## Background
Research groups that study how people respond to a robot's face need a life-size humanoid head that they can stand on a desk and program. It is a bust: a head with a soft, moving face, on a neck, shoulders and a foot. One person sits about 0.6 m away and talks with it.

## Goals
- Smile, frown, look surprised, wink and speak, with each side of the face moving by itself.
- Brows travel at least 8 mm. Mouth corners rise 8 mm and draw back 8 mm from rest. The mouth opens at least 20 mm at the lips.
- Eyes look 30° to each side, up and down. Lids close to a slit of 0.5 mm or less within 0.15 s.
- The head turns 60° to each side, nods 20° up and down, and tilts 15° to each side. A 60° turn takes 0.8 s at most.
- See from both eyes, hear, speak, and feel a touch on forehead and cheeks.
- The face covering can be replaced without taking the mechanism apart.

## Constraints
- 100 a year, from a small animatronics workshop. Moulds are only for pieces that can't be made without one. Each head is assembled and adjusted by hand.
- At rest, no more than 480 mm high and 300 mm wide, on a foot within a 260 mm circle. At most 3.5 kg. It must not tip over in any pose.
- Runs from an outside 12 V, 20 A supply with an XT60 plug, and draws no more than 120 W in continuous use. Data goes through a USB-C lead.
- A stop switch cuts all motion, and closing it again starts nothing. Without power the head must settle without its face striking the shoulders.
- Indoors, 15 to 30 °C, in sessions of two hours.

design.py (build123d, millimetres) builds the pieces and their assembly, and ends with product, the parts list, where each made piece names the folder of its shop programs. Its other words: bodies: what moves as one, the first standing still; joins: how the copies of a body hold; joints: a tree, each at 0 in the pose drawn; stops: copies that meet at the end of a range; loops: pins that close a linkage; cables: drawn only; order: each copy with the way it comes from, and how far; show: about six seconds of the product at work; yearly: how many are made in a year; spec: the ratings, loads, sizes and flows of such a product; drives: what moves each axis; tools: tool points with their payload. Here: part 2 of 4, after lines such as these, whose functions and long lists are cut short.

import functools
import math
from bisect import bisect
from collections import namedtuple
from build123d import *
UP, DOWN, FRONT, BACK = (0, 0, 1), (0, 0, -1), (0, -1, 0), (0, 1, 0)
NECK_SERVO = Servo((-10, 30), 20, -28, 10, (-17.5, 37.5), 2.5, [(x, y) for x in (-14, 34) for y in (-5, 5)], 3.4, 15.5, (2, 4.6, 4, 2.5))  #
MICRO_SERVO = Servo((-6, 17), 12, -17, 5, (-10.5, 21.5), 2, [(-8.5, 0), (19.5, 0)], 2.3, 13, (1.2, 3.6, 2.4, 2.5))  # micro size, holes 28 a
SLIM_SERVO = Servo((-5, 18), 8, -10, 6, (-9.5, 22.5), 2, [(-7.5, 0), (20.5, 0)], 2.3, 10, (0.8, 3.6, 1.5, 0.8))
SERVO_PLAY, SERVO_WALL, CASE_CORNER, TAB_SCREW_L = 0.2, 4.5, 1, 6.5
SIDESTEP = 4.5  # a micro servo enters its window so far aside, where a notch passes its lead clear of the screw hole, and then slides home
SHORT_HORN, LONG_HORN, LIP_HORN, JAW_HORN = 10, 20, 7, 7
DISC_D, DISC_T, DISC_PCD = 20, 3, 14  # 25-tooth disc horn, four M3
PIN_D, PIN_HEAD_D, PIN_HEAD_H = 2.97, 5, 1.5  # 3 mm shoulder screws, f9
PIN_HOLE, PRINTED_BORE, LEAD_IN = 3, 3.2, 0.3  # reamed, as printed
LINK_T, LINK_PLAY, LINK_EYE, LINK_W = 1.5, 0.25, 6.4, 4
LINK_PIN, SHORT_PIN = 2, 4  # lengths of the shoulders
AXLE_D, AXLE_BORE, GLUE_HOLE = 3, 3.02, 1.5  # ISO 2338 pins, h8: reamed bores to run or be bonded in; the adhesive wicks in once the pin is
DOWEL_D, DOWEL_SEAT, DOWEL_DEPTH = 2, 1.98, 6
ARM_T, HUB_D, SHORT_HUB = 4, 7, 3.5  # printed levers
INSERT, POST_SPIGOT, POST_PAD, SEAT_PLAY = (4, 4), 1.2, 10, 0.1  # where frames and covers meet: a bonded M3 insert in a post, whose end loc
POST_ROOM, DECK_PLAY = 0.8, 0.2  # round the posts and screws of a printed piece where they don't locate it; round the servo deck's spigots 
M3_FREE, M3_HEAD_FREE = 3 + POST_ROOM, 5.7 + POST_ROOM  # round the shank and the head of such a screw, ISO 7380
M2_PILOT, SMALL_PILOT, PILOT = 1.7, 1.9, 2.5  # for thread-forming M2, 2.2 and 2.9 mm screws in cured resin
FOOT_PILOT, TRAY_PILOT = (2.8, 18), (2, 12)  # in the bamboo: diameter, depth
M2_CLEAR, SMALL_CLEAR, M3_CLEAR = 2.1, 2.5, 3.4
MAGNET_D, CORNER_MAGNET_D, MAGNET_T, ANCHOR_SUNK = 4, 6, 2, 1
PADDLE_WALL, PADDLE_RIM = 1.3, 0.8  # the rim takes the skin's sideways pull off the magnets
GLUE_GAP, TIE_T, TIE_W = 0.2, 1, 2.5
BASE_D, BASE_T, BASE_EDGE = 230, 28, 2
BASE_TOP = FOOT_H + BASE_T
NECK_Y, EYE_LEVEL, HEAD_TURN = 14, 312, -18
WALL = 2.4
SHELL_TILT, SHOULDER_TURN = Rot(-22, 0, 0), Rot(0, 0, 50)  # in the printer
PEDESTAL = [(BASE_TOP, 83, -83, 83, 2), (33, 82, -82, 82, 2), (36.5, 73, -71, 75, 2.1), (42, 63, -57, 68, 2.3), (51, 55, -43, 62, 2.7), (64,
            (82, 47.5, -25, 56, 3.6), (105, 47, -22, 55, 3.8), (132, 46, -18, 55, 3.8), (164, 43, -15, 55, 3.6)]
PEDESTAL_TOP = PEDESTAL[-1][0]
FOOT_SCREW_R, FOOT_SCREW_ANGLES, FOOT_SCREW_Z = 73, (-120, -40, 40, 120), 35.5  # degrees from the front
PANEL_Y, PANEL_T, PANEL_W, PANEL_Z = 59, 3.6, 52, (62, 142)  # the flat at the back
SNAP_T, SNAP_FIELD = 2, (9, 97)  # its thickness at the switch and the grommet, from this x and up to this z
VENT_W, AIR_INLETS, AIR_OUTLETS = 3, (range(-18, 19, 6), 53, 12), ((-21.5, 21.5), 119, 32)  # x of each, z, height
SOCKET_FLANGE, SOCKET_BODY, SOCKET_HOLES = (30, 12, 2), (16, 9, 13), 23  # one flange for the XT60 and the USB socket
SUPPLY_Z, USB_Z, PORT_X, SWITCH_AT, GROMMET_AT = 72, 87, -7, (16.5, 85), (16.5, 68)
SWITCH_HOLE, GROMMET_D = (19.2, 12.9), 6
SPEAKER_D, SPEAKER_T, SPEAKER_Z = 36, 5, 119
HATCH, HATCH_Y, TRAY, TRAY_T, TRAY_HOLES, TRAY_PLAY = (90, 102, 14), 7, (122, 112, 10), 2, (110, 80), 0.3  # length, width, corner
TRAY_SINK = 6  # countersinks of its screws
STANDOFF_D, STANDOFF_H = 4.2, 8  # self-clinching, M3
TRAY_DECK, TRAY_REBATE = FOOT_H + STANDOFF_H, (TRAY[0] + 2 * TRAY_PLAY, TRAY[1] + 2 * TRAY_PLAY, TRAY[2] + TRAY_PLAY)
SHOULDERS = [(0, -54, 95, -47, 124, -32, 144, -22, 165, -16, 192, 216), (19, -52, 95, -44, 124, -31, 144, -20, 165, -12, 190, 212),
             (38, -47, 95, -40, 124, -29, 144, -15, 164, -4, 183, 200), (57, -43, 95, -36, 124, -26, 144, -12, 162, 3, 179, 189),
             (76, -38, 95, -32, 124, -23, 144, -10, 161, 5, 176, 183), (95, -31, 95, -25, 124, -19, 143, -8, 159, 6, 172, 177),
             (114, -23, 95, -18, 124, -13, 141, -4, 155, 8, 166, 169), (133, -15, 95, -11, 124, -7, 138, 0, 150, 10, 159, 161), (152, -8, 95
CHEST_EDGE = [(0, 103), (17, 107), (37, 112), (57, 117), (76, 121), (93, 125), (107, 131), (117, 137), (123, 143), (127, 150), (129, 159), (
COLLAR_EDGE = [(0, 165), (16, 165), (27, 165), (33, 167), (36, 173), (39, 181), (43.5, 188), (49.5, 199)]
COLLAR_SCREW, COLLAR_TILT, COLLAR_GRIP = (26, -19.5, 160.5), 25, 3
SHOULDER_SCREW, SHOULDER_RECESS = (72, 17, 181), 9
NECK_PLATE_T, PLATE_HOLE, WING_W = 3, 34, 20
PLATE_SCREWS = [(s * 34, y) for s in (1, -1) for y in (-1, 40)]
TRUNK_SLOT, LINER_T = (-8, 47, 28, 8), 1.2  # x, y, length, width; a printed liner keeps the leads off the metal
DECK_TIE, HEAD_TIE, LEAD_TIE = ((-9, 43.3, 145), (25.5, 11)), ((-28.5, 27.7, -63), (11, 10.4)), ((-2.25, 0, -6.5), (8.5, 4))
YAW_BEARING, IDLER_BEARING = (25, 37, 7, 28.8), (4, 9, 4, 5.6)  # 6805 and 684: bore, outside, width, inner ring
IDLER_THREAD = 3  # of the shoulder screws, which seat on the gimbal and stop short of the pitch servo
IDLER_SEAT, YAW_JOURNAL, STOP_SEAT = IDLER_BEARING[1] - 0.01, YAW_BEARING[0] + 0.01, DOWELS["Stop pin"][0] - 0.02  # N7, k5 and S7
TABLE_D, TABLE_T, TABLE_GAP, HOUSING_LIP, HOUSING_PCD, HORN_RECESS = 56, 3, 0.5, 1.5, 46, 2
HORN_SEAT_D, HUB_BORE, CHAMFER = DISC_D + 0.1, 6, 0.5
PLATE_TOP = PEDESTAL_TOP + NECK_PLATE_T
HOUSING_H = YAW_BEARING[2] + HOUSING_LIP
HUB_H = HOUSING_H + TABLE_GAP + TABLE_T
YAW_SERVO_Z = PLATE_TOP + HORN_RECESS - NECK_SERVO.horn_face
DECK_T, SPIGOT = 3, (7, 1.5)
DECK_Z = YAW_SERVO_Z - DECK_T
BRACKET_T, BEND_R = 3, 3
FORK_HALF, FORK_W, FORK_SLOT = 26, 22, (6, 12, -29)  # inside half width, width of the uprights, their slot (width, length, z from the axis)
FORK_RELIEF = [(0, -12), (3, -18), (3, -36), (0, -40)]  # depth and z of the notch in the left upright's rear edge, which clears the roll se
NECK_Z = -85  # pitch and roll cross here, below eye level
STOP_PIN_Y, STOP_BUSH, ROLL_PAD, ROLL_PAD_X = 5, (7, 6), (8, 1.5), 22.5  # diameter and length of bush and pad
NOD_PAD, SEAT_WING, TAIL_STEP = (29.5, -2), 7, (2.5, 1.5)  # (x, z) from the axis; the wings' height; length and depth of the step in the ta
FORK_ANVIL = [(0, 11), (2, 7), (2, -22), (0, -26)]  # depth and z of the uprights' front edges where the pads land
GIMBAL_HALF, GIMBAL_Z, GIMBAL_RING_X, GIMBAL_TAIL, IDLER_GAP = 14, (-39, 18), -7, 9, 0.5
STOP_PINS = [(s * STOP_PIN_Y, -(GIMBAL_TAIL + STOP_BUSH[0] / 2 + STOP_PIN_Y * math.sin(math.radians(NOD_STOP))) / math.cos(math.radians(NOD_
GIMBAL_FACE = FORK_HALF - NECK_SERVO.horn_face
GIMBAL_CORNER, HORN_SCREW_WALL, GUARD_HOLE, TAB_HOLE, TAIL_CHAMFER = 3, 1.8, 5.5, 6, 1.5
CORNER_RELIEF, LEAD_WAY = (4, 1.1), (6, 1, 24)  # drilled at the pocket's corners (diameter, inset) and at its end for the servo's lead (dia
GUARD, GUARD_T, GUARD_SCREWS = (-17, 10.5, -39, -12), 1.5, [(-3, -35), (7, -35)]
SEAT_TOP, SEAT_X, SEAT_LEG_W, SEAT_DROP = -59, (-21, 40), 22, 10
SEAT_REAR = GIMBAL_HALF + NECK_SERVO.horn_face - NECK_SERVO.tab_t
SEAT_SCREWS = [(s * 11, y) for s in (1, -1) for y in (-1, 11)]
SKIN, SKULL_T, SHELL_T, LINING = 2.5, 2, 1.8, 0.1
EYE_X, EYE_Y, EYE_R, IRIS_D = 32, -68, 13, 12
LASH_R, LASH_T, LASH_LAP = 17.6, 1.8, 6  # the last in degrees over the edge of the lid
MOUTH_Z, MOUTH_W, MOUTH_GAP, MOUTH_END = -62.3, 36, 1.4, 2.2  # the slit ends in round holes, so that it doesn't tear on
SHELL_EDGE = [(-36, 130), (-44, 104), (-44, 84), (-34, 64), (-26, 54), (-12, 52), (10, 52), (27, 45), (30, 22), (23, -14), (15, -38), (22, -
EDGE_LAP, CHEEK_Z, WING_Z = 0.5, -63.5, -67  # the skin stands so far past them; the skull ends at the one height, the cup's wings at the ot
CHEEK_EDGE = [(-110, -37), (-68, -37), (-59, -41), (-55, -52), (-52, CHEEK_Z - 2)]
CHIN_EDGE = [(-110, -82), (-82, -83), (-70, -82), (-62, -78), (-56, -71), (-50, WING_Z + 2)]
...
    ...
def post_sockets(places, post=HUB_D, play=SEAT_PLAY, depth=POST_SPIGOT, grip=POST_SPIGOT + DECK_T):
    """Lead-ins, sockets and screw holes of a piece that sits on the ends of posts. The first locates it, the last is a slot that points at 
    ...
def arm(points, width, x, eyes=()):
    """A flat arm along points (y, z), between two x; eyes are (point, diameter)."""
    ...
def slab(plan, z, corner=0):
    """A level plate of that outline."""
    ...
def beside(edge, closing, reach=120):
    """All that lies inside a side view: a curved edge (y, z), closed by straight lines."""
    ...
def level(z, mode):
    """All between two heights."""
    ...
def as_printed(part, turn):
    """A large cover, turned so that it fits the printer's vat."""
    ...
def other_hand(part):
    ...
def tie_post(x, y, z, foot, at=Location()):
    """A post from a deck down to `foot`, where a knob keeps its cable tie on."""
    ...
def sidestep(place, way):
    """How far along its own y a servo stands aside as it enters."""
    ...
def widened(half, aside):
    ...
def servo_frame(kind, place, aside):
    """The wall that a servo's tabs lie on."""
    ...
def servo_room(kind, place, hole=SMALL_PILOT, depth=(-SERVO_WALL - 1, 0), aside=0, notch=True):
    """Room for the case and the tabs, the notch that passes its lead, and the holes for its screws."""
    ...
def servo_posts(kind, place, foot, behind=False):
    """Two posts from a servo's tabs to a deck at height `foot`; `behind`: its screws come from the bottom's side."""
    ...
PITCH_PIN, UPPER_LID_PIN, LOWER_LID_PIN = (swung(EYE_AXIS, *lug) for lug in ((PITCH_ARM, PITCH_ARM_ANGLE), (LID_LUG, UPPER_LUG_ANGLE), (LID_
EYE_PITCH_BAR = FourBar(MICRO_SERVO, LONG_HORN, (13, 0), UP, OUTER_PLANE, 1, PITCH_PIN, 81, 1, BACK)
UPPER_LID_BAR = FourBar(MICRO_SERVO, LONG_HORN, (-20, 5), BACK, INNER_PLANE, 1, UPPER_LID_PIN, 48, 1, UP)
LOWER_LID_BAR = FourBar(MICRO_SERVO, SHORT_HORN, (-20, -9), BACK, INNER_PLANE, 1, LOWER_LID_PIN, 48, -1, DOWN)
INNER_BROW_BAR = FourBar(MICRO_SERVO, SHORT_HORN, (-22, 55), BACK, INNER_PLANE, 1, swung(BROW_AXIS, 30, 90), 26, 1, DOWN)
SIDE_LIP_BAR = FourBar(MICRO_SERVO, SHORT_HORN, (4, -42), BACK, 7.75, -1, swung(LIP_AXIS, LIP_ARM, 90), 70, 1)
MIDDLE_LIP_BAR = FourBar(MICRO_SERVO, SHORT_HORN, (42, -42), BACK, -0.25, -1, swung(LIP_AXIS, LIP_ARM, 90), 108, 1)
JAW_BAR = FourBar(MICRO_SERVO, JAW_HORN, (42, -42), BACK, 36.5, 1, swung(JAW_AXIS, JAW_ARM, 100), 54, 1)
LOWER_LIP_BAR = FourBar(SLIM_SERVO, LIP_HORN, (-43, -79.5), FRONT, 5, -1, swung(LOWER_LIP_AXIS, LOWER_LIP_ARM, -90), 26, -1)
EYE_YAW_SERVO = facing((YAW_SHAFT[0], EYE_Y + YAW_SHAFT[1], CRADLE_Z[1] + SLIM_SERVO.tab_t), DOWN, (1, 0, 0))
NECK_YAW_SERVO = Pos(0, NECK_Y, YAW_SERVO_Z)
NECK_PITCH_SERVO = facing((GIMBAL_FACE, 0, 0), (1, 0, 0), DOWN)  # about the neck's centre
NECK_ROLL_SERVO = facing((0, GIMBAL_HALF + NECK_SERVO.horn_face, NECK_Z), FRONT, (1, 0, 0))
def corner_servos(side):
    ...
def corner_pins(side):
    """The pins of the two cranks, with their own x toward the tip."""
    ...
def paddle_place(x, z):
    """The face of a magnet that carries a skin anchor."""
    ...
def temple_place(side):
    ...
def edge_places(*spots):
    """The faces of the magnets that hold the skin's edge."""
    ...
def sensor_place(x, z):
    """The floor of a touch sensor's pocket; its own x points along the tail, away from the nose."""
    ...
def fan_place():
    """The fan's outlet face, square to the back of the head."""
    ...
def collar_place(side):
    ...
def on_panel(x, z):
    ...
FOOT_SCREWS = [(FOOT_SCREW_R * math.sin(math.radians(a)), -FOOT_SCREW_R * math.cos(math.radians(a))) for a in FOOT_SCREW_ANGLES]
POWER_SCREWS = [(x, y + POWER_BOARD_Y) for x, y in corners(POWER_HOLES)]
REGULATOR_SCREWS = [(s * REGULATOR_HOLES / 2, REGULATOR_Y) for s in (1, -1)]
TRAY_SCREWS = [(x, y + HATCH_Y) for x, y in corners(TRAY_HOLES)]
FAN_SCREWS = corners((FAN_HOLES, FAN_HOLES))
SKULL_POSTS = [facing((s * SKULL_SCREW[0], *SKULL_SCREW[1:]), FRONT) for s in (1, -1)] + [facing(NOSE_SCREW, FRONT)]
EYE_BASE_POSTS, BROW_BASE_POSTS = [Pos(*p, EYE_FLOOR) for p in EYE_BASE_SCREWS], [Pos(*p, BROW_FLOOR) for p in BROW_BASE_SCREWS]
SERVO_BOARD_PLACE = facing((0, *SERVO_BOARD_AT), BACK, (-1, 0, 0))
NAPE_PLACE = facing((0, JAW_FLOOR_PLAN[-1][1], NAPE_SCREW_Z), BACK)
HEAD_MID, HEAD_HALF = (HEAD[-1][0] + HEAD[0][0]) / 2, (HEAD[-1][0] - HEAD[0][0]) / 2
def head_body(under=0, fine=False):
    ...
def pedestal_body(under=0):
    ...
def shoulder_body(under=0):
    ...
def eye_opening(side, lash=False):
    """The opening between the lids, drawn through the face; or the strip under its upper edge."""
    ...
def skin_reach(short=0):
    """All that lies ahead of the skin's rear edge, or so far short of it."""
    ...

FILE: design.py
def make_left_lash():
    strip = eye_opening(1, lash=True)
    with BuildPart() as lash:
        with Locations(Location((EYE_X, *EYE_AXIS), (0, 0, 90))):
            Sphere(LASH_R)
            Sphere(LID_OUT + GLUE_GAP / 4, mode=Mode.SUBTRACT)
        add(strip, mode=Mode.INTERSECT)
        bore([across(EYE_AXIS)], 2 * LID_STRUT[1] + GLUE_GAP, (0, 2 * EYE_X))
        block((0, 2 * EYE_X), (-2 * LASH_R, 0), (-LASH_R, 0), Location((0, *EYE_AXIS), (LASH_LAP - UPPER_LID[0], 0, 0)), Mode.SUBTRACT)
    return lash.part


def make_right_lash():
    return other_hand(make_left_lash())


def magnet_pocket(places, diameter=MAGNET_D):
    bore(places, diameter + GLUE_GAP, (-MAGNET_T, 2 * MAGNET_T))


def make_front_skull():
    outside, ahead, mouth = head_body(SKIN + LINING), skin_reach(EDGE_LAP), beside(CHEEK_EDGE, [(CHEEK_EDGE[0][0], CHEEK_EDGE[-1][1])])
    temples, (left, right, nose) = [temple_place(s) for s in (1, -1)], SKULL_POSTS
    magnets, edge, sensors = [paddle_place(*p) for p in SKIN_SPOTS], edge_places(*EDGE_SPOTS), [sensor_place(*p) for p in SENSOR_SPOTS]
    with BuildPart() as reach:
        add(ahead)
        level((-HEAD_HALF - 10, CHEEK_Z), Mode.SUBTRACT)
        add(mouth, mode=Mode.SUBTRACT)
    with BuildPart() as lugs:
        boss(SKULL_POSTS, POST_PAD, (0, 45))
        add(head_body(SKIN + LINING + SKULL_T / 2), mode=Mode.INTERSECT)
    with BuildPart() as skull:
        add(outside)
        add(head_body(SKIN + LINING + SKULL_T), mode=Mode.SUBTRACT)
        add(reach.part, mode=Mode.INTERSECT)
        with BuildSketch(Plane.XZ.offset(-EYE_Y - 6)):
            with Locations(*((s * EYE_WINDOW[0], EYE_WINDOW[1]) for s in (1, -1))):
                RectangleRounded(*EYE_WINDOW[2:])
        extrude(amount=40, dir=FRONT, mode=Mode.SUBTRACT)
        add(lugs.part)
        boss(temples, HUB_D, (-10, 0))
        boss(magnets + edge, HUB_D, (-MAGNET_T - PADDLE_WALL, 0))
        post_sockets([left, nose, right])  # the brow base's two posts place it
        bore(SKULL_POSTS, M3_HEAD_FREE, (POST_SPIGOT + DECK_T, 60))
        insert_seat(temples)
        magnet_pocket(magnets + edge)
        for place in magnets:  # ramps, down which the skin's anchors slide in from the front
            with BuildSketch(Plane(place)):
                Circle(MAGNET_D / 2)
            extrude(amount=3 * MAGNET_T, dir=FRONT, mode=Mode.SUBTRACT)
        rim, (length, width) = SENSOR_D / 2 + GLUE_GAP, SENSOR_SLOT
        bore(sensors, 2 * rim, (0, 3))
        for place in sensors:
            block((0, rim), (-width / 2, width / 2), (0, 3), place, Mode.SUBTRACT)
            block((rim, rim + length), (-width / 2, width / 2), (-6, 3), place, Mode.SUBTRACT)
    return skull.part


def make_rear_shell():
    reach = beside(SHELL_EDGE, [(SHELL_EDGE[-1][0], SHELL_EDGE[0][1])])
    brow = [(y + SHELL_BEAD[0], z) for y, z in SHELL_EDGE[:4]] + [(SHELL_EDGE[4][0] + SHELL_BEAD[0], SHELL_EDGE[4][1] + 1), (SHELL_EDGE[5][0], SHELL_EDGE[5][1] - 6)]
    ahead = beside(brow, [(-60, brow[-1][1]), (-60, brow[0][1])])
    temples, fan = [temple_place(s) for s in (1, -1)], fan_place()
    with BuildPart() as bead:
        add(head_body(-LINING - SHELL_T - SHELL_BEAD[1]))
        add(ahead, mode=Mode.INTERSECT)
    with BuildPart() as lugs:
        with BuildSketch(Plane(fan)):
            RectangleRounded(FAN[0], FAN[0], 4)
            Circle(FAN_BORE / 2, mode=Mode.SUBTRACT)
        extrude(amount=2 * FAN_DEPTH)
        boss([NAPE_PLACE], 10, (0, 20))
        add(head_body(-LINING - SHELL_T / 2), mode=Mode.INTERSECT)
    with BuildPart() as shell:
        add(head_body(-LINING - SHELL_T))
        add(bead.part)
        add(head_body(-LINING), mode=Mode.SUBTRACT)
        add(reach, mode=Mode.INTERSECT)
        add(lugs.part)
        boss(temples, HUB_D, (0, 1))
        for side, place in zip((1, -1), temples):
            for (length, width), z, mode in ((TEMPLE_PAD[:2], (0.6, SHELL_T + 1), Mode.ADD), (TEMPLE_RECESS, (TEMPLE_GRIP, 5), Mode.SUBTRACT)):
                with BuildSketch(Plane(place.position, place.z_axis.direction.cross(Vector(0, 0, side)), place.z_axis.direction).offset(z[0])):
                    SlotOverall(length, width, rotation=-side * TEMPLE_PAD[2])
                extrude(amount=z[1] - z[0], mode=mode)
        bore([*temples, NAPE_PLACE], M3_CLEAR, (-1, 5))
        bore([NAPE_PLACE], 6.2, (DECK_T, 30))
        bore([fan * Pos(*p) for p in FAN_SCREWS], PILOT, (0, 6.5))
        with BuildSketch(Plane(fan)):
            for x in range(-4 * VENT_PITCH, 5 * VENT_PITCH, VENT_PITCH):
                with Locations((x, 0)):
                    SlotOverall(2 * math.sqrt((FAN_BORE / 2 - 2) ** 2 - x * x) + 2, VENT_W, rotation=90)
        extrude(amount=2 * FAN_DEPTH, mode=Mode.SUBTRACT)
    return as_printed(shell.part, SHELL_TILT)


def make_shoulder_plate():
    collar, posts = [collar_place(s) for s in (1, -1)], [Pos(s * SHOULDER_SCREW[0], *SHOULDER_SCREW[1:]) for s in (1, -1)]
    top = SHOULDERS[0][-1] + 10
    with BuildPart() as outline:
        with BuildSketch(Plane.XZ):
            with BuildLine():
                Spline(*CHEST_EDGE)
                Polyline(CHEST_EDGE[-1], (CHEST_EDGE[-1][0], top), (COLLAR_EDGE[-1][0], top), COLLAR_EDGE[-1])
                Spline(*COLLAR_EDGE[::-1], tangents=[(-0.5, -0.87), (-1, 0)])
                mirror(about=Plane.YZ)
            make_face()
        extrude(amount=BASE_D / 2, both=True)
    with BuildPart() as lugs:
        boss(posts, SHOULDER_RECESS + 3, (PLATE_TOP - SHOULDER_SCREW[2], 10))
        boss(collar, HUB_D, (-COLLAR_GRIP, 4))
        add(shoulder_body(WALL / 2), mode=Mode.INTERSECT)
    with BuildPart() as plate:
        add(shoulder_body())
        add(shoulder_body(WALL), mode=Mode.SUBTRACT)
        add(lugs.part)
        add(outline.part, mode=Mode.INTERSECT)
        bore(collar + posts, M3_CLEAR, (-20, 0))
        bore(collar, 6.2, (0, 6))
        bore(posts, SHOULDER_RECESS, (-1, 8))
    return as_printed(plate.part, SHOULDER_TURN)


def make_servo_deck():
    """The top of the pedestal, which carries the yaw servo, the neck plate and the collar."""
    posts, tabs = [Pos(*p, DECK_Z) for p in PLATE_SCREWS], [NECK_YAW_SERVO * Pos(*p) for p in NECK_SERVO.holes]
    collar = [collar_place(s) * Pos(0, 0, -COLLAR_GRIP) for s in (1, -1)]
    with BuildPart() as hollow:
        add(pedestal_body(WALL))
        level((0, YAW_SERVO_Z), Mode.SUBTRACT)
        bore(posts, 9, (0, 30))
    with BuildPart() as deck:
        add(pedestal_body())
        level((0, DECK_Z), Mode.SUBTRACT)
        add(hollow.part, mode=Mode.SUBTRACT)
        boss(collar, 8, (-10, 0))
        level((PEDESTAL_TOP, PLATE_TOP + WALL), Mode.SUBTRACT)
        boss(tabs, 8, (-9, 0))
        with BuildSketch(Plane.XY.offset(DECK_Z + 1)):
            with Locations(TRUNK_SLOT[:2]):
                SlotOverall(TRUNK_SLOT[2] + 2 * LINER_T, TRUNK_SLOT[3] + 2 * LINER_T)
        extrude(amount=PLATE_TOP - DECK_Z - 1.3)
        (x, y, z), (_, depth) = DECK_TIE
        tie_post((x - 4, x + 4), (y - depth / 2, y - depth / 2 + 4), DECK_Z, z - 3)
        bore(collar, 10, (0, 5))
        bore(collar, PILOT, (-10, 0))
        post_sockets(posts, SPIGOT[0], DECK_PLAY, SPIGOT[1] + DECK_PLAY, PEDESTAL_TOP - DECK_Z)
        servo_room(NECK_SERVO, NECK_YAW_SERVO, PILOT, (-8, 0))
        with BuildSketch(Plane.XY.offset(DECK_Z)):
            with Locations(TRUNK_SLOT[:2]):
                SlotOverall(*TRUNK_SLOT[2:])
        extrude(amount=PLATE_TOP - DECK_Z, mode=Mode.SUBTRACT)
    return deck.part


def make_pedestal():
    feet, ports = [Pos(*p, FOOT_SCREW_Z) for p in FOOT_SCREWS], [on_panel(PORT_X, z) for z in (SUPPLY_Z, USB_Z)]
    posts, speaker = [Pos(*p, DECK_Z) for p in PLATE_SCREWS], on_panel(0, SPEAKER_Z)
    port_screws = [p * Pos(s * SOCKET_HOLES / 2, 0) for p in ports for s in (1, -1)]
    with BuildPart() as inside:  # bosses
        for x, y in PLATE_SCREWS:
            block((x, 2 * x), (y - 4, y + 4), (DECK_Z - 8, DECK_Z))
        boss(posts, 10, (-9, 0))
        boss(feet, 13, (BASE_TOP - FOOT_SCREW_Z, 6))
        add(pedestal_body(WALL / 4), mode=Mode.INTERSECT)
    with BuildPart() as pedestal:
        add(pedestal_body())
        with BuildSketch(Plane(on_panel(0, sum(PANEL_Z) / 2))):
            RectangleRounded(PANEL_W, PANEL_Z[1] - PANEL_Z[0], 6)
        extrude(amount=-10)
        add(pedestal_body(WALL), mode=Mode.SUBTRACT)
        block((2 - PANEL_W / 2, PANEL_W / 2 - 2), (PANEL_Y - 12, PANEL_Y - PANEL_T), (PANEL_Z[0] + 2, PANEL_Z[1] - 2), mode=Mode.SUBTRACT)
        block((SNAP_FIELD[0], PANEL_W / 2 - 2), (PANEL_Y - PANEL_T, PANEL_Y - SNAP_T), (PANEL_Z[0] + 2, SNAP_FIELD[1]), mode=Mode.SUBTRACT)
        boss(port_screws, 5.5, (-SERVO_WALL - 0.5, -1))
        level((DECK_Z, PEDESTAL_TOP + WALL), Mode.SUBTRACT)
        add(inside.part)
        boss(posts, SPIGOT[0], (0, SPIGOT[1]))
        with Locations(*feet):
            CounterSinkHole(2.25, 4, 10, 90)
        bore(posts, PILOT, (SPIGOT[1] - 8, SPIGOT[1]))
        for port in ports:
            block((-SOCKET_BODY[0] / 2 - 0.2, SOCKET_BODY[0] / 2 + 0.2), (-SOCKET_BODY[1] / 2 - 0.2, SOCKET_BODY[1] / 2 + 0.2), (-8, 1), port, Mode.SUBTRACT)
        bore(port_screws, SMALL_PILOT, (-8, 0))
        block((-SWITCH_HOLE[1] / 2, SWITCH_HOLE[1] / 2), (-SWITCH_HOLE[0] / 2, SWITCH_HOLE[0] / 2), (-8, 1), on_panel(*SWITCH_AT), Mode.SUBTRACT)
        bore([on_panel(*GROMMET_AT)], GROMMET_D, (-8, 1))
        (x, _, z), (width, _) = LEAD_TIE
        tie_post((x - width / 2 + 0.2, x - width / 2 + 2.7), (-1.5, 1.5), -1, z - 3.5, on_panel(*GROMMET_AT))
        bore([speaker], SPEAKER_D + 0.3, (-8, 1.2 - PANEL_T))
        bore([speaker * Pos(*p) for p in [(0, 0), *circle_of(12, 6), *circle_of(24, 12)]], 3, (-8, 1))
        with BuildSketch(Plane.XZ.offset(8 - PANEL_Y)):
            for places, z, height in (AIR_INLETS, AIR_OUTLETS):
                with Locations(*((x, z) for x in places)):
                    SlotOverall(height, VENT_W, rotation=90)
        extrude(amount=20, dir=BACK, mode=Mode.SUBTRACT)
    return pedestal.part


def make_base():
    with BuildPart() as base:
        Cylinder(BASE_D / 2, BASE_T, align=(Align.CENTER, Align.CENTER, Align.MIN))
        fillet(base.edges().sort_by(Axis.Z)[-1], BASE_EDGE)
        bore([Pos(*p, BASE_T) for p in FOOT_SCREWS], FOOT_PILOT[0], (-FOOT_PILOT[1], 0))
        for sizes, depth in ((HATCH, BASE_T), (TRAY_REBATE, TRAY_T)):
            with BuildSketch():
                with Locations((0, HATCH_Y)):
                    RectangleRounded(*sizes)
            extrude(amount=depth, mode=Mode.SUBTRACT)
        bore([Pos(*p, TRAY_T) for p in TRAY_SCREWS], TRAY_PILOT[0], (0, TRAY_PILOT[1]))
    return base.part


def make_tray():
    with BuildPart() as tray:
        with BuildSketch():
            with Locations((0, HATCH_Y)):
                RectangleRounded(*TRAY)
        extrude(amount=TRAY_T)
        bore([Pos(*p) for p in POWER_SCREWS + REGULATOR_SCREWS], STANDOFF_D, (0, TRAY_T))
        with Locations(*(facing((*p, 0), DOWN) for p in TRAY_SCREWS)):
            CounterSinkHole(M3_CLEAR / 2, TRAY_SINK / 2, TRAY_T + 1, 90)
    return tray.part


# ================================================================ neck
def make_neck_plate():
    _, width, front, back, _ = PEDESTAL[-1]
    with BuildPart() as plate:
        with BuildSketch():
            with Locations((0, (front + back) / 2 + 1)):
                RectangleRounded(2 * width - 2, back - front, 16)
            with Locations((0, SHOULDER_SCREW[1])):
                SlotOverall(2 * SHOULDER_SCREW[0] + 14, WING_W)
            with Locations(TRUNK_SLOT[:2]):
                SlotOverall(*(size + 2 * (LINER_T + 0.4) for size in TRUNK_SLOT[2:]), mode=Mode.SUBTRACT)
        extrude(amount=NECK_PLATE_T)
        bore([Pos(0, NECK_Y)], PLATE_HOLE, (0, NECK_PLATE_T))
        bore([Pos(*p) for p in PLATE_SCREWS] + [Pos(x, y + NECK_Y) for x, y in circle_of(HOUSING_PCD)], M3_CLEAR, (0, NECK_PLATE_T))
        bore([Pos(s * SHOULDER_SCREW[0], SHOULDER_SCREW[1]) for s in (1, -1)], 3, (0, NECK_PLATE_T))
    return plate.part


def turned(profile):
    spun([Pos()], profile)

def make_bearing_housing():
    seat, rim, depth, edge = YAW_BEARING[1] / 2, TABLE_D / 2, YAW_BEARING[2], CHAMFER  # seat of a 6805, H7; the lip and the neck plate hold the ring
    with BuildPart() as housing:
        turned([(seat + edge, 0), (rim - edge, 0), (rim, edge), (rim, HOUSING_H), (PLATE_HOLE / 2, HOUSING_H), (PLATE_HOLE / 2, depth), (seat, depth), (seat, edge)])
        bore([Pos(*p) for p in circle_of(HOUSING_PCD)], 3, (0, HOUSING_H))
    return housing.part


def make_yaw_hub():
    journal, shoulder, rim, edge, under = YAW_JOURNAL / 2, YAW_BEARING[3] / 2, TABLE_D / 2, CHAMFER, HUB_H - TABLE_T  # journal of a 6805, k5
    with BuildPart() as hub:
        turned([(HUB_BORE / 2, HORN_RECESS), (HORN_SEAT_D / 2, HORN_RECESS), (HORN_SEAT_D / 2, edge), (HORN_SEAT_D / 2 + edge, 0), (journal - edge, 0), (journal, edge), (journal, YAW_BEARING[2]),
                (shoulder, YAW_BEARING[2]), (shoulder, under), (rim, under), (rim, HUB_H - edge), (rim - edge, HUB_H), (HUB_BORE / 2, HUB_H)])
        bore([Pos(*p) for p in circle_of(DISC_PCD)], M3_CLEAR, (0, HUB_H))
    return hub.part


def channel(plane, left, right, web, legs, width, thickness=BRACKET_T, radius=BEND_R):
    """A strip bent to a U: its legs' insides at left and right, the web's outside at `web`, the legs' ends at `legs`."""
    way = math.copysign(1, legs - web)
    with BuildSketch(plane) as section:
        for grow, mode in ((thickness, Mode.ADD), (0, Mode.SUBTRACT)):
            with Locations(((left + right) / 2, legs)):
                RectangleRounded(right - left + 2 * grow, 2 * (abs(legs - web) - thickness + grow), radius + grow, mode=mode)
        with Locations(((left + right) / 2, legs + way * 50)):
            Rectangle(200, 100, mode=Mode.SUBTRACT)
    extrude(section.sketch, width / 2, both=True)


FORK_H = EYE_LEVEL + NECK_Z - PLATE_TOP - HUB_H


def make_neck_fork():
    pivots = [facing((0, 0, FORK_H), (s, 0, 0), UP) for s in (1, -1)]
    with BuildPart() as fork:
        channel(Plane.XZ, -FORK_HALF, FORK_HALF, 0, FORK_H, FORK_W)
        boss(pivots, FORK_W, (FORK_HALF, FORK_HALF + BRACKET_T))
        with BuildSketch(Plane.YZ):
            with Locations((0, FORK_H + FORK_SLOT[2])):
                SlotOverall(FORK_SLOT[1], FORK_SLOT[0], rotation=90)
        extrude(amount=2 * FORK_HALF, both=True, mode=Mode.SUBTRACT)
        bore([pivots[0] * Pos(*p) for p in circle_of(DISC_PCD)], 3.2, (0, 2 * FORK_HALF))
        with BuildSketch(Plane.YZ):
            Polygon(*((FORK_W / 2 - depth, FORK_H + z) for depth, z in FORK_RELIEF), align=None)
        extrude(amount=2 * FORK_HALF, dir=(1, 0, 0), mode=Mode.SUBTRACT)
        with BuildSketch(Plane.YZ):
            Polygon(*((depth - FORK_W / 2, FORK_H + z) for depth, z in FORK_ANVIL), align=None)
        extrude(amount=2 * FORK_HALF, both=True, mode=Mode.SUBTRACT)
        bore(pivots[1:], IDLER_SEAT, (0, 2 * FORK_HALF))
        bore([across((y, FORK_H + z), -1) for y, z in STOP_PINS], STOP_SEAT, (0, 2 * FORK_HALF))
        bore([Pos(*p) for p in circle_of(DISC_PCD)], M3_CLEAR, (0, BRACKET_T))
    return fork.part


GIMBAL_END = IDLER_GAP - FORK_HALF
GIMBAL_POCKET = (NECK_SERVO.width + 0.6, NECK_SERVO.ends[1] - NECK_SERVO.ends[0] + 0.6, 0.5 - NECK_SERVO.bottom)
GIMBAL_PROFILE = [(GIMBAL_FACE, GIMBAL_Z[1]), (GIMBAL_RING_X, GIMBAL_Z[1]), (GIMBAL_RING_X, GIMBAL_TAIL), (GIMBAL_END, GIMBAL_TAIL),
                  (GIMBAL_END, TAIL_CHAMFER - GIMBAL_TAIL), (GIMBAL_END + TAIL_CHAMFER, -GIMBAL_TAIL), (GIMBAL_RING_X, -GIMBAL_TAIL), (GIMBAL_RING_X, GIMBAL_Z[0]), (GIMBAL_FACE, GIMBAL_Z[0])]
POCKET_CORNERS = [(x, s * (NECK_SERVO.width / 2 - CORNER_RELIEF[1])) for x in (NECK_SERVO.ends[0] + CORNER_RELIEF[1], NECK_SERVO.ends[1] - CORNER_RELIEF[1]) for s in (1, -1)]


def make_neck_gimbal():
    front = facing((0, -GIMBAL_HALF, 0), FRONT, (1, 0, 0))
    horn = [front * Pos(*p) for p in circle_of(DISC_PCD)]
    with BuildPart() as gimbal:
        with BuildSketch(Plane.XZ) as profile:
            Polygon(*GIMBAL_PROFILE, align=None)
            fillet([v for v in profile.vertices() if abs(v.X - GIMBAL_RING_X) < 0.01 and abs(abs(v.Y) - GIMBAL_TAIL) < 0.01], 5.5)
        extrude(amount=GIMBAL_HALF, both=True)
        with BuildSketch(Plane(NECK_PITCH_SERVO)):
            with Locations((sum(NECK_SERVO.ends) / 2, 0)):
                RectangleRounded(GIMBAL_POCKET[1], GIMBAL_POCKET[0], GIMBAL_CORNER + 0.2)
        extrude(amount=-GIMBAL_POCKET[2], mode=Mode.SUBTRACT)
        block((GIMBAL_END, GIMBAL_END + TAIL_STEP[0]), (-GIMBAL_TAIL, GIMBAL_TAIL), (-TAIL_STEP[1], 0), front, Mode.SUBTRACT)
        bore([NECK_PITCH_SERVO * Pos(*p) for p in POCKET_CORNERS], CORNER_RELIEF[0], (-GIMBAL_POCKET[2], 0))
        bore([NECK_PITCH_SERVO * Pos(NECK_SERVO.ends[0] - LEAD_WAY[1], 0)], LEAD_WAY[0], (-LEAD_WAY[2], 0))
        bore([NECK_PITCH_SERVO * Pos(*p) for p in NECK_SERVO.holes], 3, (-TAB_HOLE, 0))
        bore(horn, 6, (HORN_SCREW_WALL - 2 * GIMBAL_HALF, 0))
        bore(horn, 3.2, (-2 * GIMBAL_HALF, 0))
        bore([front, facing((GIMBAL_END, 0, 0), (-1, 0, 0))], IDLER_THREAD, (-9, 0))
        bore([front * Pos(*p) for p in GUARD_SCREWS], 3, (-GUARD_HOLE, 0))
    return gimbal.part


def make_gimbal_guard():
    with BuildPart() as guard:
        with BuildSketch():
            with Locations((sum(GUARD[:2]) / 2, sum(GUARD[2:]) / 2)):
                RectangleRounded(GUARD[1] - GUARD[0], GUARD[3] - GUARD[2], 2)
        extrude(amount=GUARD_T)
        bore([Pos(*p) for p in GUARD_SCREWS], M3_CLEAR, (0, GUARD_T))
    return guard.part


SEAT_FRONT = -GIMBAL_HALF - IDLER_GAP
SEAT_RELIEF = 3
NOD_PADS = [facing((s * NOD_PAD[0], SEAT_FRONT, NECK_Z + NOD_PAD[1]), FRONT) for s in (1, -1)]


def make_neck_seat():
    front, rear = facing((0, SEAT_FRONT, NECK_Z), FRONT, (1, 0, 0)), NECK_ROLL_SERVO * Pos(0, 0, NECK_SERVO.tab_t)
    with BuildPart() as seat:
        channel(Plane.YZ.offset(sum(SEAT_X) / 2), SEAT_FRONT, SEAT_REAR - BRACKET_T, SEAT_TOP, NECK_Z - SEAT_DROP, SEAT_X[1] - SEAT_X[0])
        for x in ((SEAT_X[0], -SEAT_LEG_W / 2), (SEAT_LEG_W / 2, SEAT_X[1])):
            block(x, (SEAT_FRONT - BRACKET_T, SEAT_FRONT + BEND_R + SEAT_RELIEF), (NECK_Z - SEAT_DROP, SEAT_TOP), mode=Mode.SUBTRACT)
        block((-SEAT_X[0], SEAT_X[1]), (SEAT_FRONT, SEAT_REAR - BRACKET_T - BEND_R - 2 * SEAT_RELIEF), (SEAT_TOP - BRACKET_T, SEAT_TOP), mode=Mode.SUBTRACT)
        block((-SEAT_LEG_W, SEAT_LEG_W), (-SEAT_DROP, 0), (0, BRACKET_T), front, Mode.SUBTRACT)
        boss([front], SEAT_LEG_W, (0, BRACKET_T))
        block((-NOD_PAD[0], NOD_PAD[0]), (-SEAT_WING / 2, SEAT_WING / 2), (0, BRACKET_T), front)
        boss(NOD_PADS, ROLL_PAD[0] + 2, (0, BRACKET_T))
        bore([front], IDLER_SEAT, (0, BRACKET_T))
        with BuildSketch(Plane.XY.offset(SEAT_TOP - BRACKET_T)):  # ears for the roll stops
            SlotCenterToCenter(2 * ROLL_PAD_X, ROLL_PAD[0] + 2)
        extrude(amount=BRACKET_T)
        with BuildSketch(Plane(rear * Pos(sum(NECK_SERVO.ends) / 2, 0))):  # open below, so that it slides down over the roll servo
            half, top = GIMBAL_POCKET[1] / 2, GIMBAL_POCKET[0] / 2
            Polygon(*both([(half, top), (half, 1 - SEAT_DROP), (half + 1, -SEAT_DROP)]), align=None)
        extrude(amount=BRACKET_T, dir=FRONT, mode=Mode.SUBTRACT)
        bore([rear * Pos(*p) for p in NECK_SERVO.holes], 3, (0, BRACKET_T))
        bore([Pos(*p, SEAT_TOP) for p in SEAT_SCREWS], 3, (-BRACKET_T, 0))
    return seat.part


# ================================================================ mouth module
def span(side, a, b):
    return side * a, side * b


def lever_span(bar):
    """Between which x the lever's arm lies: in line with the horn."""
    return bar.face, bar.face - bar.outward * ARM_T


def pin_eye(bar, side=1):
    """The end of a lever, into which its pin is screwed."""
    boss([across(bar.pin, side)], 5.4, lever_span(bar))
    bore([across(bar.pin, side)], M2_PILOT, lever_span(bar))


def make_jaw_base():
    floor, teeth = (JAW_FLOOR, JAW_FLOOR + DECK_T), [Pos(s * TEETH_SCREW[0], TEETH_SCREW[1], JAW_FLOOR) for s in (1, -1)]
    with BuildPart() as base:
        slab(both(JAW_FLOOR_PLAN), floor)
        for side in (1, -1):
            for place in corner_servos(side):
                servo_frame(MICRO_SERVO, place, sidestep(place, FRONT))
            servo_posts(MICRO_SERVO, SIDE_LIP_BAR.servo(side), floor[1], behind=True)
            arm([(-57, floor[1] - 0.5), (-57, -48), LIP_AXIS], 4.5, span(side, *LIP_SEAT), [(LIP_AXIS, HUB_D)])
            arm([(JAW_AXIS[0] - 3, floor[1] + 0.5), JAW_AXIS], 6.5, span(side, *JAW_POST))
            boss([across(JAW_AXIS, side)], HUB_D + 1, JAW_SEAT)
        servo_posts(MICRO_SERVO, MIDDLE_LIP_BAR.servo(1), floor[1], behind=True)
        servo_posts(MICRO_SERVO, JAW_BAR.servo(-1), floor[1])
        slab([(-x, y) for x, y in JAW_RIB], (floor[1], floor[1] + JAW_RIB_H))
        boss([Pos(*p) for p in EYE_BASE_SCREWS[:2]], HUB_D, (CORNER_SHAFT_Z + 9, EYE_FLOOR))
        boss([Pos(*p) for p in EYE_BASE_SCREWS[2:]], HUB_D, (floor[1], EYE_FLOOR))
        boss(teeth, 5.5, (-1.5, 0))
        (x, y, z), (width, _) = HEAD_TIE
        tie_post((x + width / 2 - 3, x + width / 2), (y - 3, y + 3), floor[1], z - 3)
        block((-3.5, 3.5), (NAPE_PLACE.position.Y - 8, NAPE_PLACE.position.Y), (floor[1], NAPE_SCREW_Z + 3.5))
        for side in (1, -1):
            for place in corner_servos(side):
                servo_room(MICRO_SERVO, place, aside=(aside := sidestep(place, FRONT)))
                block((MICRO_SERVO.tabs[0] - 1, MICRO_SERVO.tabs[1] + 1), widened(MICRO_SERVO.width / 2 + SERVO_PLAY, aside), (0, 12), place, Mode.SUBTRACT)
            for axis, seat in ((JAW_AXIS, JAW_SEAT), (LIP_AXIS, LIP_SEAT)):
                pivot_bore(across(axis, side), seat, AXLE_BORE)
                bore([Pos(side * sum(seat) / 2, *axis)], GLUE_HOLE, (0, HUB_D))
        bore([Pos(*p) for p in SEAT_SCREWS], M3_CLEAR, floor)
        bore(teeth, SMALL_PILOT, (-1.5, DECK_T))
        post_end(EYE_BASE_POSTS)
        insert_seat([NAPE_PLACE])
        with BuildSketch(Plane.XY.offset(floor[0])):
            with Locations(*((s * JAW_LEAD_SLOT[0], JAW_LEAD_SLOT[1]) for s in (1, -1))):
                RectangleRounded(*JAW_LEAD_SLOT[2:], 1)
        extrude(amount=DECK_T, mode=Mode.SUBTRACT)
        block((-5, 5), (22, 54), floor, mode=Mode.SUBTRACT)
    return base.part


def paddle(x, z, magnet=MAGNET_D):
    """The cup at a lever's tip, for its magnet and, with a lead-in, the foot of the skin's anchor."""
    place, outside = paddle_place(x, z), magnet + 2 * PADDLE_WALL
    boss([place], outside, (-MAGNET_T - PADDLE_WALL, PADDLE_RIM))
    bore([place], 2 * outside, (PADDLE_RIM, 5))
    magnet_pocket([place], magnet)
    mouth = (magnet + GLUE_GAP) / 2
    spun([place], [(0, LEAD_IN), (mouth, LEAD_IN), (mouth + PADDLE_RIM - LEAD_IN, PADDLE_RIM), (0, PADDLE_RIM)], Mode.SUBTRACT)


def behind_paddle(x, z, by=3.6):
    return paddle_place(x, z).position.Y + by, z


def make_left_lip_lever():
    x, hub = SIDE_LIP[0], (MIDDLE_HUB + LINK_PLAY, LIP_POST - LINK_PLAY)
    with BuildPart() as lever:
        boss([across(LIP_AXIS)], HUB_D, hub)
        arm([LIP_AXIS, SIDE_LIP_BAR.pin], 4.5, lever_span(SIDE_LIP_BAR))
        arm([LIP_AXIS, (behind_paddle(*SIDE_LIP, 3)[0], -47), behind_paddle(*SIDE_LIP, 2.2)], 3.4, (x - 2, x + 2))
        paddle(*SIDE_LIP)
        pivot_bore(across(LIP_AXIS), hub)
        pin_eye(SIDE_LIP_BAR)
    return lever.part


def make_right_lip_lever():
    return other_hand(make_left_lip_lever())


def make_middle_lip_lever():
    with BuildPart() as lever:
        boss([across(LIP_AXIS)], HUB_D, (-MIDDLE_HUB, MIDDLE_HUB))
        arm([LIP_AXIS, MIDDLE_LIP_BAR.pin], 4.5, lever_span(MIDDLE_LIP_BAR))
        arm([LIP_AXIS, (behind_paddle(*MIDDLE_LIP, 4)[0], -47), behind_paddle(*MIDDLE_LIP, 2.2)], 3.4, (-2, 2))
        paddle(*MIDDLE_LIP)
        pivot_bore(across(LIP_AXIS), (-MIDDLE_HUB, MIDDLE_HUB))
        pin_eye(MIDDLE_LIP_BAR)
    return lever.part


def make_left_lower_lip_lever():
    x = LOWER_LIP_BAR.face, LOWER_LIP_BAR.face + SHORT_HUB - LINK_PLAY
    with BuildPart() as lever:
        boss([across(LOWER_LIP_AXIS)], 5.8, LOWER_LIP_HUB)
        arm([LOWER_LIP_BAR.pin, LOWER_LIP_AXIS], 4.5, x)
        arm([LOWER_LIP_AXIS, (behind_paddle(*LOWER_LIP, 4)[0], -77.6), behind_paddle(*LOWER_LIP, 2.2)], 3.3, x)
        paddle(*LOWER_LIP)
        pivot_bore(across(LOWER_LIP_AXIS), LOWER_LIP_HUB, PIN_HOLE)
        pin_eye(LOWER_LIP_BAR)
    return lever.part


def make_right_lower_lip_lever():
    return other_hand(make_left_lower_lip_lever())


JAW_ANGLE = (-15, -68)  # where the ramus turns forward
RAMUS = (JAW_POST[1] + LINK_PLAY, JAW_POST[1] + LINK_PLAY + SHORT_HUB)


def make_jaw():
    with BuildPart() as jaw:
        slab(both(JAW_DECK_PLAN), JAW_DECK, 2)
        arm([(LOWER_LIP_AXIS[0], JAW_DECK[0] - 0.5), LOWER_LIP_AXIS], 5, (-KEEL, KEEL), [(LOWER_LIP_AXIS, 6)])
        for side in (1, -1):
            arm([JAW_AXIS, JAW_ANGLE], RAMUS_W, span(side, *RAMUS), [(JAW_AXIS, RAMUS_W + 1)])
            with BuildSketch(Plane.XY.offset(JAW_DECK[0])):
                Polygon(*((side * x, y) for x, y in [(19, -48), (RAMUS[1], -27), (RAMUS[1], -13), (RAMUS[0] - 1, -13), (29, -24), (15, -35)]), align=None)
            extrude(amount=7, dir=UP)
            servo_posts(SLIM_SERVO, LOWER_LIP_BAR.servo(side), JAW_DECK[0], behind=True)
        arm([JAW_AXIS, JAW_BAR.pin], RAMUS_W - 1, span(-1, *RAMUS))
        for side in (1, -1):
            pivot_bore(across(JAW_AXIS, side), RAMUS)
        pin_eye(JAW_BAR, -1)
        bore([across(LOWER_LIP_AXIS)], M2_PILOT, (-KEEL, KEEL))
        bore([Pos(s * CHIN_SCREW[0], CHIN_SCREW[1]) for s in (1, -1)], SMALL_CLEAR, JAW_DECK)
        bore([Pos(0, TONGUE[3] + y) for y in TONGUE_STUDS], STUD_D, JAW_DECK)
    return jaw.part


CHIN_POST = 2  # left under the screw's head


def make_chin_cup():
    """Its wings run back along the jaw line, under the skin's edge."""
    ahead, mouth = skin_reach(EDGE_LAP), beside(CHIN_EDGE, [(CHIN_EDGE[0][0], CHIN_EDGE[-1][1])])
    posts, magnets = [Pos(s * CHIN_SCREW[0], CHIN_SCREW[1], JAW_DECK[0]) for s in (1, -1)], [paddle_place(*CHIN_SPOT), *edge_places(WING_SPOT)]
    with BuildPart() as reach:
        add(ahead)
        level((WING_Z, 2 * HEAD_HALF), Mode.SUBTRACT)
        add(mouth, mode=Mode.SUBTRACT)
    with BuildPart() as lugs:
        boss(posts, HUB_D, (-30, 0))
        boss([across(WING_STRUT, s) for s in (1, -1)], ARM_T, (RAMUS[1] + SEAT_PLAY, 2 * RAMUS[1]))
        add(head_body(SKIN + LINING + SKULL_T / 2), mode=Mode.INTERSECT)
        add(ahead, mode=Mode.INTERSECT)
    with BuildPart() as cup:
        add(head_body(SKIN + LINING))
        add(head_body(SKIN + LINING + SKULL_T), mode=Mode.SUBTRACT)
        add(reach.part, mode=Mode.INTERSECT)
        add(lugs.part)
        boss(magnets, HUB_D, (-MAGNET_T - PADDLE_WALL, 0))
        magnet_pocket(magnets)
        bore(posts, SMALL_CLEAR, (-CHIN_POST, 0))
        bore(posts, 4.6, (-30, -CHIN_POST))
    return cup.part


def row_of_teeth(gum, bite, setback):
    """A gum between two heights, and its teeth as far as the bite."""
    arch = Edge.make_spline([Vector(x, y + setback) for x, y in both(DENTAL_ARCH)[len(DENTAL_ARCH):] + DENTAL_ARCH])
    with BuildSketch(Plane.XY.offset(min(gum))) as plan:
        SlotArc(arch, GUM_W)
    extrude(plan.sketch, abs(gum[1] - gum[0]), dir=UP)
    for k, width in enumerate(TEETH):
        for side in (1, -1):
            at = 0.5 + side * (sum(TEETH[:k]) + width / 2) / arch.length
            along = arch.tangent_at(at)
            with BuildPart(Plane(arch.position_at(at) + Vector(0, 0, (gum[0] + bite) / 2), along, UP)) as tooth:
                Box(width - 0.7, 3 + 0.6 * k, abs(gum[0] - bite) + 2.4)
                fillet(tooth.edges(), 1.1)
            add(tooth.part)


def make_upper_teeth():
    palate = (JAW_FLOOR + DECK_T, JAW_FLOOR + DECK_T + PALATE_T)
    with BuildPart() as teeth:
        row_of_teeth((palate[0], -51), MOUTH_Z + 2, 0)
        slab(both([(7, -76), (13.5, -70), (13.5, TEETH_SCREW[1] + 4)]), palate)
        bore([Pos(s * TEETH_SCREW[0], TEETH_SCREW[1]) for s in (1, -1)], SMALL_CLEAR, palate)
    return teeth.part


def make_lower_teeth():
    with BuildPart() as teeth:
        row_of_teeth((JAW_DECK[1] + 5, JAW_DECK[1]), MOUTH_Z - 3, 1)
        bore([Pos(s * CHIN_SCREW[0], CHIN_SCREW[1], JAW_DECK[1]) for s in (1, -1)], SMALL_PILOT, (0, 5))
    return teeth.part


def make_tongue():
    width, length, height, _ = TONGUE
    with BuildPart() as tongue:
        with BuildSketch():
            RectangleRounded(width, length, width / 2 - 2)
        extrude(amount=height)
        fillet(tongue.faces().sort_by(Axis.Z)[-1].edges(), height - 1)
        boss([Pos(0, y) for y in TONGUE_STUDS], STUD_D, (-DECK_T, 0))
        with Locations(*((0, y, -DECK_T - STUD_BARB[1] / 2) for y in TONGUE_STUDS)):
            Cone(STUD_D / 2 - 0.5, STUD_BARB[0] / 2, STUD_BARB[1])
    return tongue.part


def make_link(length):
    with BuildPart() as link:
        with BuildSketch() as outline:
            with Locations((length / 2, 0)):
                Rectangle(length, LINK_W)
            with Locations((0, 0), (length, 0)):
                Circle(LINK_EYE / 2)
            fillet([v for v in outline.vertices() if abs(abs(v.Y) - LINK_W / 2) < 0.01], 2)
        extrude(amount=LINK_T)
        bore([Pos(0, 0), Pos(length, 0)], PIN_HOLE, (0, LINK_T))
    return link.part


def make_corner_link():
    return make_link(CORNER_LINK)


def make_short_link():
    return make_link(INNER_BROW_BAR.length)


def make_lid_link():
    return make_link(UPPER_LID_BAR.length)


def make_long_link():
    return make_link(JAW_BAR.length)


def make_side_lip_link():
    return make_link(SIDE_LIP_BAR.length)


def make_pitch_link():
    return make_link(EYE_PITCH_BAR.length)


def make_middle_lip_link():
    return make_link(MIDDLE_LIP_BAR.length)


def make_corner_lever():
    """From the crank's pin (x = 0) past the tip's pin to the paddle's peg."""
    end = CORNER_LEVER + CORNER_PEG
    with BuildPart() as lever:
        with BuildSketch():
            with Locations((end / 2, 0)):
                SlotCenterToCenter(end, CORNER_W)
        extrude(amount=LINK_T)
        bore([Pos(), Pos(end, 0)], PIN_HOLE, (0, LINK_T))
        bore([Pos(CORNER_LEVER, 0)], M2_CLEAR, (0, LINK_T))
    return lever.part


def make_left_corner_paddle():
    """Lies inside the corner lever, clamped to it by the tip's pin."""
    tip = corner_pins(1)[1] * Pos(CORNER_LEVER, 0, LINK_PLAY)
    with BuildPart() as holder:
        block((0, 2 * CORNER_PEG), (-CORNER_W / 2, CORNER_W / 2), (-ARM_T, 0), tip)
        boss([tip], CORNER_W, (-ARM_T, 0))
        boss([tip * Pos(CORNER_PEG, 0)], PIN_HOLE - 0.15, (0, LINK_T - 0.2))
        paddle(*LIP_CORNER, CORNER_MAGNET_D)
        bore([tip], M2_PILOT, (-ARM_T, 0))
    return holder.part


def make_right_corner_paddle():
    return other_hand(make_left_corner_paddle())


# ================================================================ eye module but for the eyeballs
def make_eye_base():
    floor, wall = (EYE_FLOOR, EYE_FLOOR + DECK_T), INNER_PLANE - MICRO_SERVO.horn_face
    board = [SERVO_BOARD_PLACE * Pos(*p) for p in corners(SERVO_HOLES)]
    rear, (half, front, back), pitch = BROW_BASE_SCREWS[-1][1], FLOOR_WINDOW, EYE_PITCH_BAR.shaft[0]
    bow = [(5, POST_PLAN[0]), (half + SERVO_WALL, front - 4)]
    with BuildPart() as base:
        slab(both([*bow, (half + SERVO_WALL, -45), (28.5, -41), (28.5, -33), (wall, -29), (wall, rear + 2)]), floor)
        slab(both([*bow, (half + SERVO_WALL, back)]), (floor[1], floor[1] + FLOOR_RIB))
        block((-half, half), (front, back), (EYE_FLOOR, 0), mode=Mode.SUBTRACT)
        block((-EYE_POST, EYE_POST), POST_PLAN, (floor[1], POST_TOP))
        for side in (1, -1):
            block(span(side, wall - SERVO_WALL, wall), (-34, rear + 2), (floor[1], BROW_FLOOR))
            # The beam and arm that carry the lids' outer pin.
            block(span(side, half, half + SERVO_WALL), (LID_BEAM[3][1], LID_BEAM[0][1]), (floor[1], LID_BEAM_Z[0]))
            slab([(side * x, y) for x, y in LID_BEAM], LID_BEAM_Z)
            arm([EYE_AXIS, (LID_BEAM[-4][1] + 4, 0)], OUTER_HUB_D - 0.4, span(side, *LID_ARM), [(EYE_AXIS, OUTER_HUB_D)])
        block((-wall, wall), (-32.8, -28), (-7, LID_BEAM_Z[1]))
        block((-OUTER_PLANE + MICRO_SERVO.horn_face, -wall), (pitch - 8, pitch + 8 + SIDESTEP), (-15, 22.5))
        boss([Pos(*p) for p in BROW_BASE_SCREWS[:2]], HUB_D, (POST_FOOT, BROW_FLOOR))
        boss([Pos(*p) for p in BROW_BASE_SCREWS[2:]], HUB_D, (floor[1], BROW_FLOOR))
        for z in {round(p.position.Z, 2) for p in board}:
            block((-SERVO_HOLES[0] / 2, SERVO_HOLES[0] / 2), (rear - 1.5, rear + 2), (z - 3.5, z + 3.5) if z < BROW_FLOOR else (BROW_FLOOR - 6, BROW_FLOOR))
        for place in board:
            boss([place], 6, (-5.5 if place.position.Z > BROW_FLOOR else -9, 0))
            if place.position.Z > BROW_FLOOR:
                block((-3, 3), (BROW_FLOOR - 6 - place.position.Z, 0), (-7.5, -4), place)
        for side in (1, -1):
            for bar in (UPPER_LID_BAR, LOWER_LID_BAR):
                servo_room(MICRO_SERVO, bar.servo(side), aside=bar.aside(side))
            pivot_bore(across(EYE_AXIS, side), LID_ARM, AXLE_BORE)
        servo_room(MICRO_SERVO, EYE_PITCH_BAR.servo(-1), depth=(-6, 0), aside=EYE_PITCH_BAR.aside(-1))
        block((0, wall), (6, 34), (-16, 20), mode=Mode.SUBTRACT)
        block((-9, 9), (-28, 20), floor, mode=Mode.SUBTRACT)
        with BuildSketch(Plane.YZ):  # the axle's slot, with its lead-in
            with Locations((EYE_Y, POST_TOP)):
                SlotCenterToCenter(2 * POST_TOP, AXLE_D, rotation=90)
                RegularPolygon(AXLE_D / 2 + LEAD_IN, 4)
        extrude(amount=EYE_POST, both=True, mode=Mode.SUBTRACT)
        bore([Pos(0, CAP_SCREW, POST_TOP)], SMALL_PILOT, (-7.5, 0))
        boss(EYE_BASE_POSTS, POST_PAD, (0, POST_SPIGOT + DECK_T))
        post_sockets(EYE_BASE_POSTS)
        bore(EYE_BASE_POSTS, M3_HEAD_FREE, (POST_SPIGOT + DECK_T, LID_BEAM_Z[1] - EYE_FLOOR))
        post_end([*BROW_BASE_POSTS, SKULL_POSTS[-1]])
        bore(board, SMALL_PILOT, (-7, 0))
    return base.part

def make_axle_cap():
    """A strap clamp: it rocks on its heel, so that two fifths of the screw's pull press its tongue on the lids' axle, wherever the slot's floor comes out."""
    tongue = AXLE_D / 2 - SEAT_PLAY
    with BuildPart() as cap:
        block((-EYE_POST, EYE_POST), POST_PLAN, CAP_Z)
        block((-EYE_POST, EYE_POST), (POST_PLAN[0], POST_PLAN[0] + CAP_HEEL), (POST_TOP, CAP_Z[0]))
        block((-EYE_POST, EYE_POST), (EYE_Y - tongue, EYE_Y + tongue), (AXLE_D / 2 - CAP_SQUEEZE, CAP_Z[0]))
        bore([Pos(0, CAP_SCREW)], SMALL_CLEAR, CAP_Z)
    return cap.part


def on_cradle(spots, side, z=CRADLE_Z[1]):
    return [Pos(side * x, EYE_Y + back, z) for x, back in spots]


def make_eye_cradle():
    y, z = [EYE_Y + v for v in CRADLE_Y], CRADLE_Z
    with BuildPart() as cradle:
        slab(both([(CRADLE_HALF, y[0]), (CRADLE_HALF, y[1])]), z, 2)
        for side in (1, -1):
            arm([EYE_AXIS, (y[0] + 1.5, sum(z) / 2)], 3.2, span(side, *CRADLE_HUB), [(EYE_AXIS, HUB_D)])
            block(span(side, GIMBAL_DOWELS[0][0] - 2, GIMBAL_DOWELS[1][0] + 2), (EYE_Y + 9.5, EYE_Y + 14.5), (z[1] - DOWEL_DEPTH, z[0]))
        boss([EYE_YAW_SERVO * Pos(*p) for p in SLIM_SERVO.holes], 4.6, (SLIM_SERVO.tab_t, SLIM_SERVO.tab_t + SERVO_WALL))
        servo_room(SLIM_SERVO, EYE_YAW_SERVO, depth=(0, SLIM_SERVO.tab_t + SERVO_WALL), notch=False)
        block((YAW_SHAFT[0] - 3, YAW_SHAFT[0] + 3), (EYE_Y + YAW_SHAFT[1], y[1]), z, mode=Mode.SUBTRACT)
        for side in (1, -1):
            pivot_bore(across(EYE_AXIS, side), CRADLE_HUB, AXLE_BORE)
            bore(on_cradle(GIMBAL_SCREWS, side), SMALL_PILOT, (-DOWEL_DEPTH, 0))
            for place in on_cradle(GIMBAL_DOWELS, side):
                pivot_bore(place, (-DOWEL_DEPTH, 0), DOWEL_SEAT)
    return cradle.part


def make_left_eye_gimbal():
    """Two dowels place it on the cradle, so that the eyeball stands in the middle of its lids."""
    z = (CRADLE_Z[1], CRADLE_Z[1] + GIMBAL_T)
    plan = [(0.5, 9), (18.5, 9), (20, 10.6), (EYE_X - 2.5, 10.6), (EYE_X - 2.5, 0), (EYE_X + 2.5, 0), (EYE_X + 2.5, 15), (26.5, 15), (23, 17.5), (19, 17.5), (17, 15.5), (0.5, 15.5)]
    with BuildPart() as gimbal:
        slab([(x, EYE_Y + back) for x, back in plan], z)
        boss([Pos(EYE_X, EYE_Y)], 6.5, z)
        pivot_bore(Pos(EYE_X, EYE_Y), z, PIN_HOLE)
        bore(on_cradle(GIMBAL_SCREWS, 1), SMALL_CLEAR, (0, GIMBAL_T))
        for place in on_cradle(GIMBAL_DOWELS, 1):
            pivot_bore(place, (0, GIMBAL_T), DOWEL_D)
    return gimbal.part


def make_right_eye_gimbal():
    """With the arm that pitches both eyes."""
    plain, x = other_hand(make_left_eye_gimbal()), span(-1, OUTER_PLANE - SHORT_HUB, OUTER_PLANE)
    with BuildPart() as gimbal:
        add(plain)
        block((-EYE_X, x[1]), (EYE_Y + 10.6, EYE_Y + 15), (CRADLE_Z[1], CRADLE_Z[1] + GIMBAL_T))
        arm([(EYE_Y + 13.2, 7), swung(EYE_AXIS, PITCH_ARM + 0.5, 142), PITCH_PIN], 4.4, x)
        pin_eye(EYE_PITCH_BAR, -1)
    return gimbal.part


EYE_BOSS_TOP = CRADLE_Z[1] + GIMBAL_T - SHORT_PIN  # the eyeball hangs on the head of its pivot screw
GAZE = facing((0, 0, 0), FRONT)


def make_eyeball():
    with BuildPart() as eye:
        with Locations(GAZE):
            Sphere(EYE_R)
            Sphere(EYE_INSIDE, mode=Mode.SUBTRACT)
        block((-EYE_R, EYE_R), (EYE_RIM, EYE_R), (-EYE_R, EYE_R), mode=Mode.SUBTRACT)
        boss([Pos()], 6.5, (0.3 - EYE_INSIDE - 0.8, EYE_BOSS_TOP))
        boss([GAZE], IRIS_D + 1.4, (IRIS_SEAT - 1.2, IRIS_SEAT))
        boss([GAZE], CAMERA_D + 2.4, (IRIS_SEAT - 4, IRIS_SEAT))
        block((-2.5, 2.5), (0, SHORT_HORN), (EYE_CRANK_Z, EYE_CRANK_Z + ARM_T))
        boss([Pos(0, SHORT_HORN)], 5.2, (EYE_CRANK_Z, EYE_CRANK_Z + ARM_T))
        bore([GAZE], IRIS_D + GLUE_GAP, (IRIS_SEAT, EYE_R))
        bore([GAZE], CAMERA_D + GLUE_GAP, (IRIS_SEAT - CAMERA_L, IRIS_SEAT))
        with BuildSketch(Plane.XZ.offset(IRIS_SEAT)):
            Circle((IRIS_D + GLUE_GAP) / 2)
            Rectangle(2 * IRIS_D, CAMERA_SLOT, mode=Mode.INTERSECT)
        extrude(amount=-CAMERA_L, mode=Mode.SUBTRACT)
        bore([Pos()], PIN_HEAD_D + 0.6, (EYE_BOSS_TOP + 1, EYE_R))
        bore([Pos()], M2_PILOT, (EYE_BOSS_TOP - 5, EYE_BOSS_TOP))
        bore([Pos(0, SHORT_HORN)], M2_PILOT, (EYE_CRANK_Z, EYE_CRANK_Z + ARM_T))
    return eye.part


def make_iris():
    with BuildPart() as iris:
        Sphere(EYE_R)
        boss([Pos()], IRIS_D, (IRIS_SEAT, EYE_R + 1), Mode.INTERSECT)
        bore([Pos()], LENS_D + 0.2, (0, EYE_R))
    return iris.part


TIE_PINS = [(-EYE_X, SHORT_HORN), (YAW_SHAFT[0], YAW_SHAFT[1] + SHORT_HORN), (EYE_X, SHORT_HORN)]  # x, and y behind the eye axis
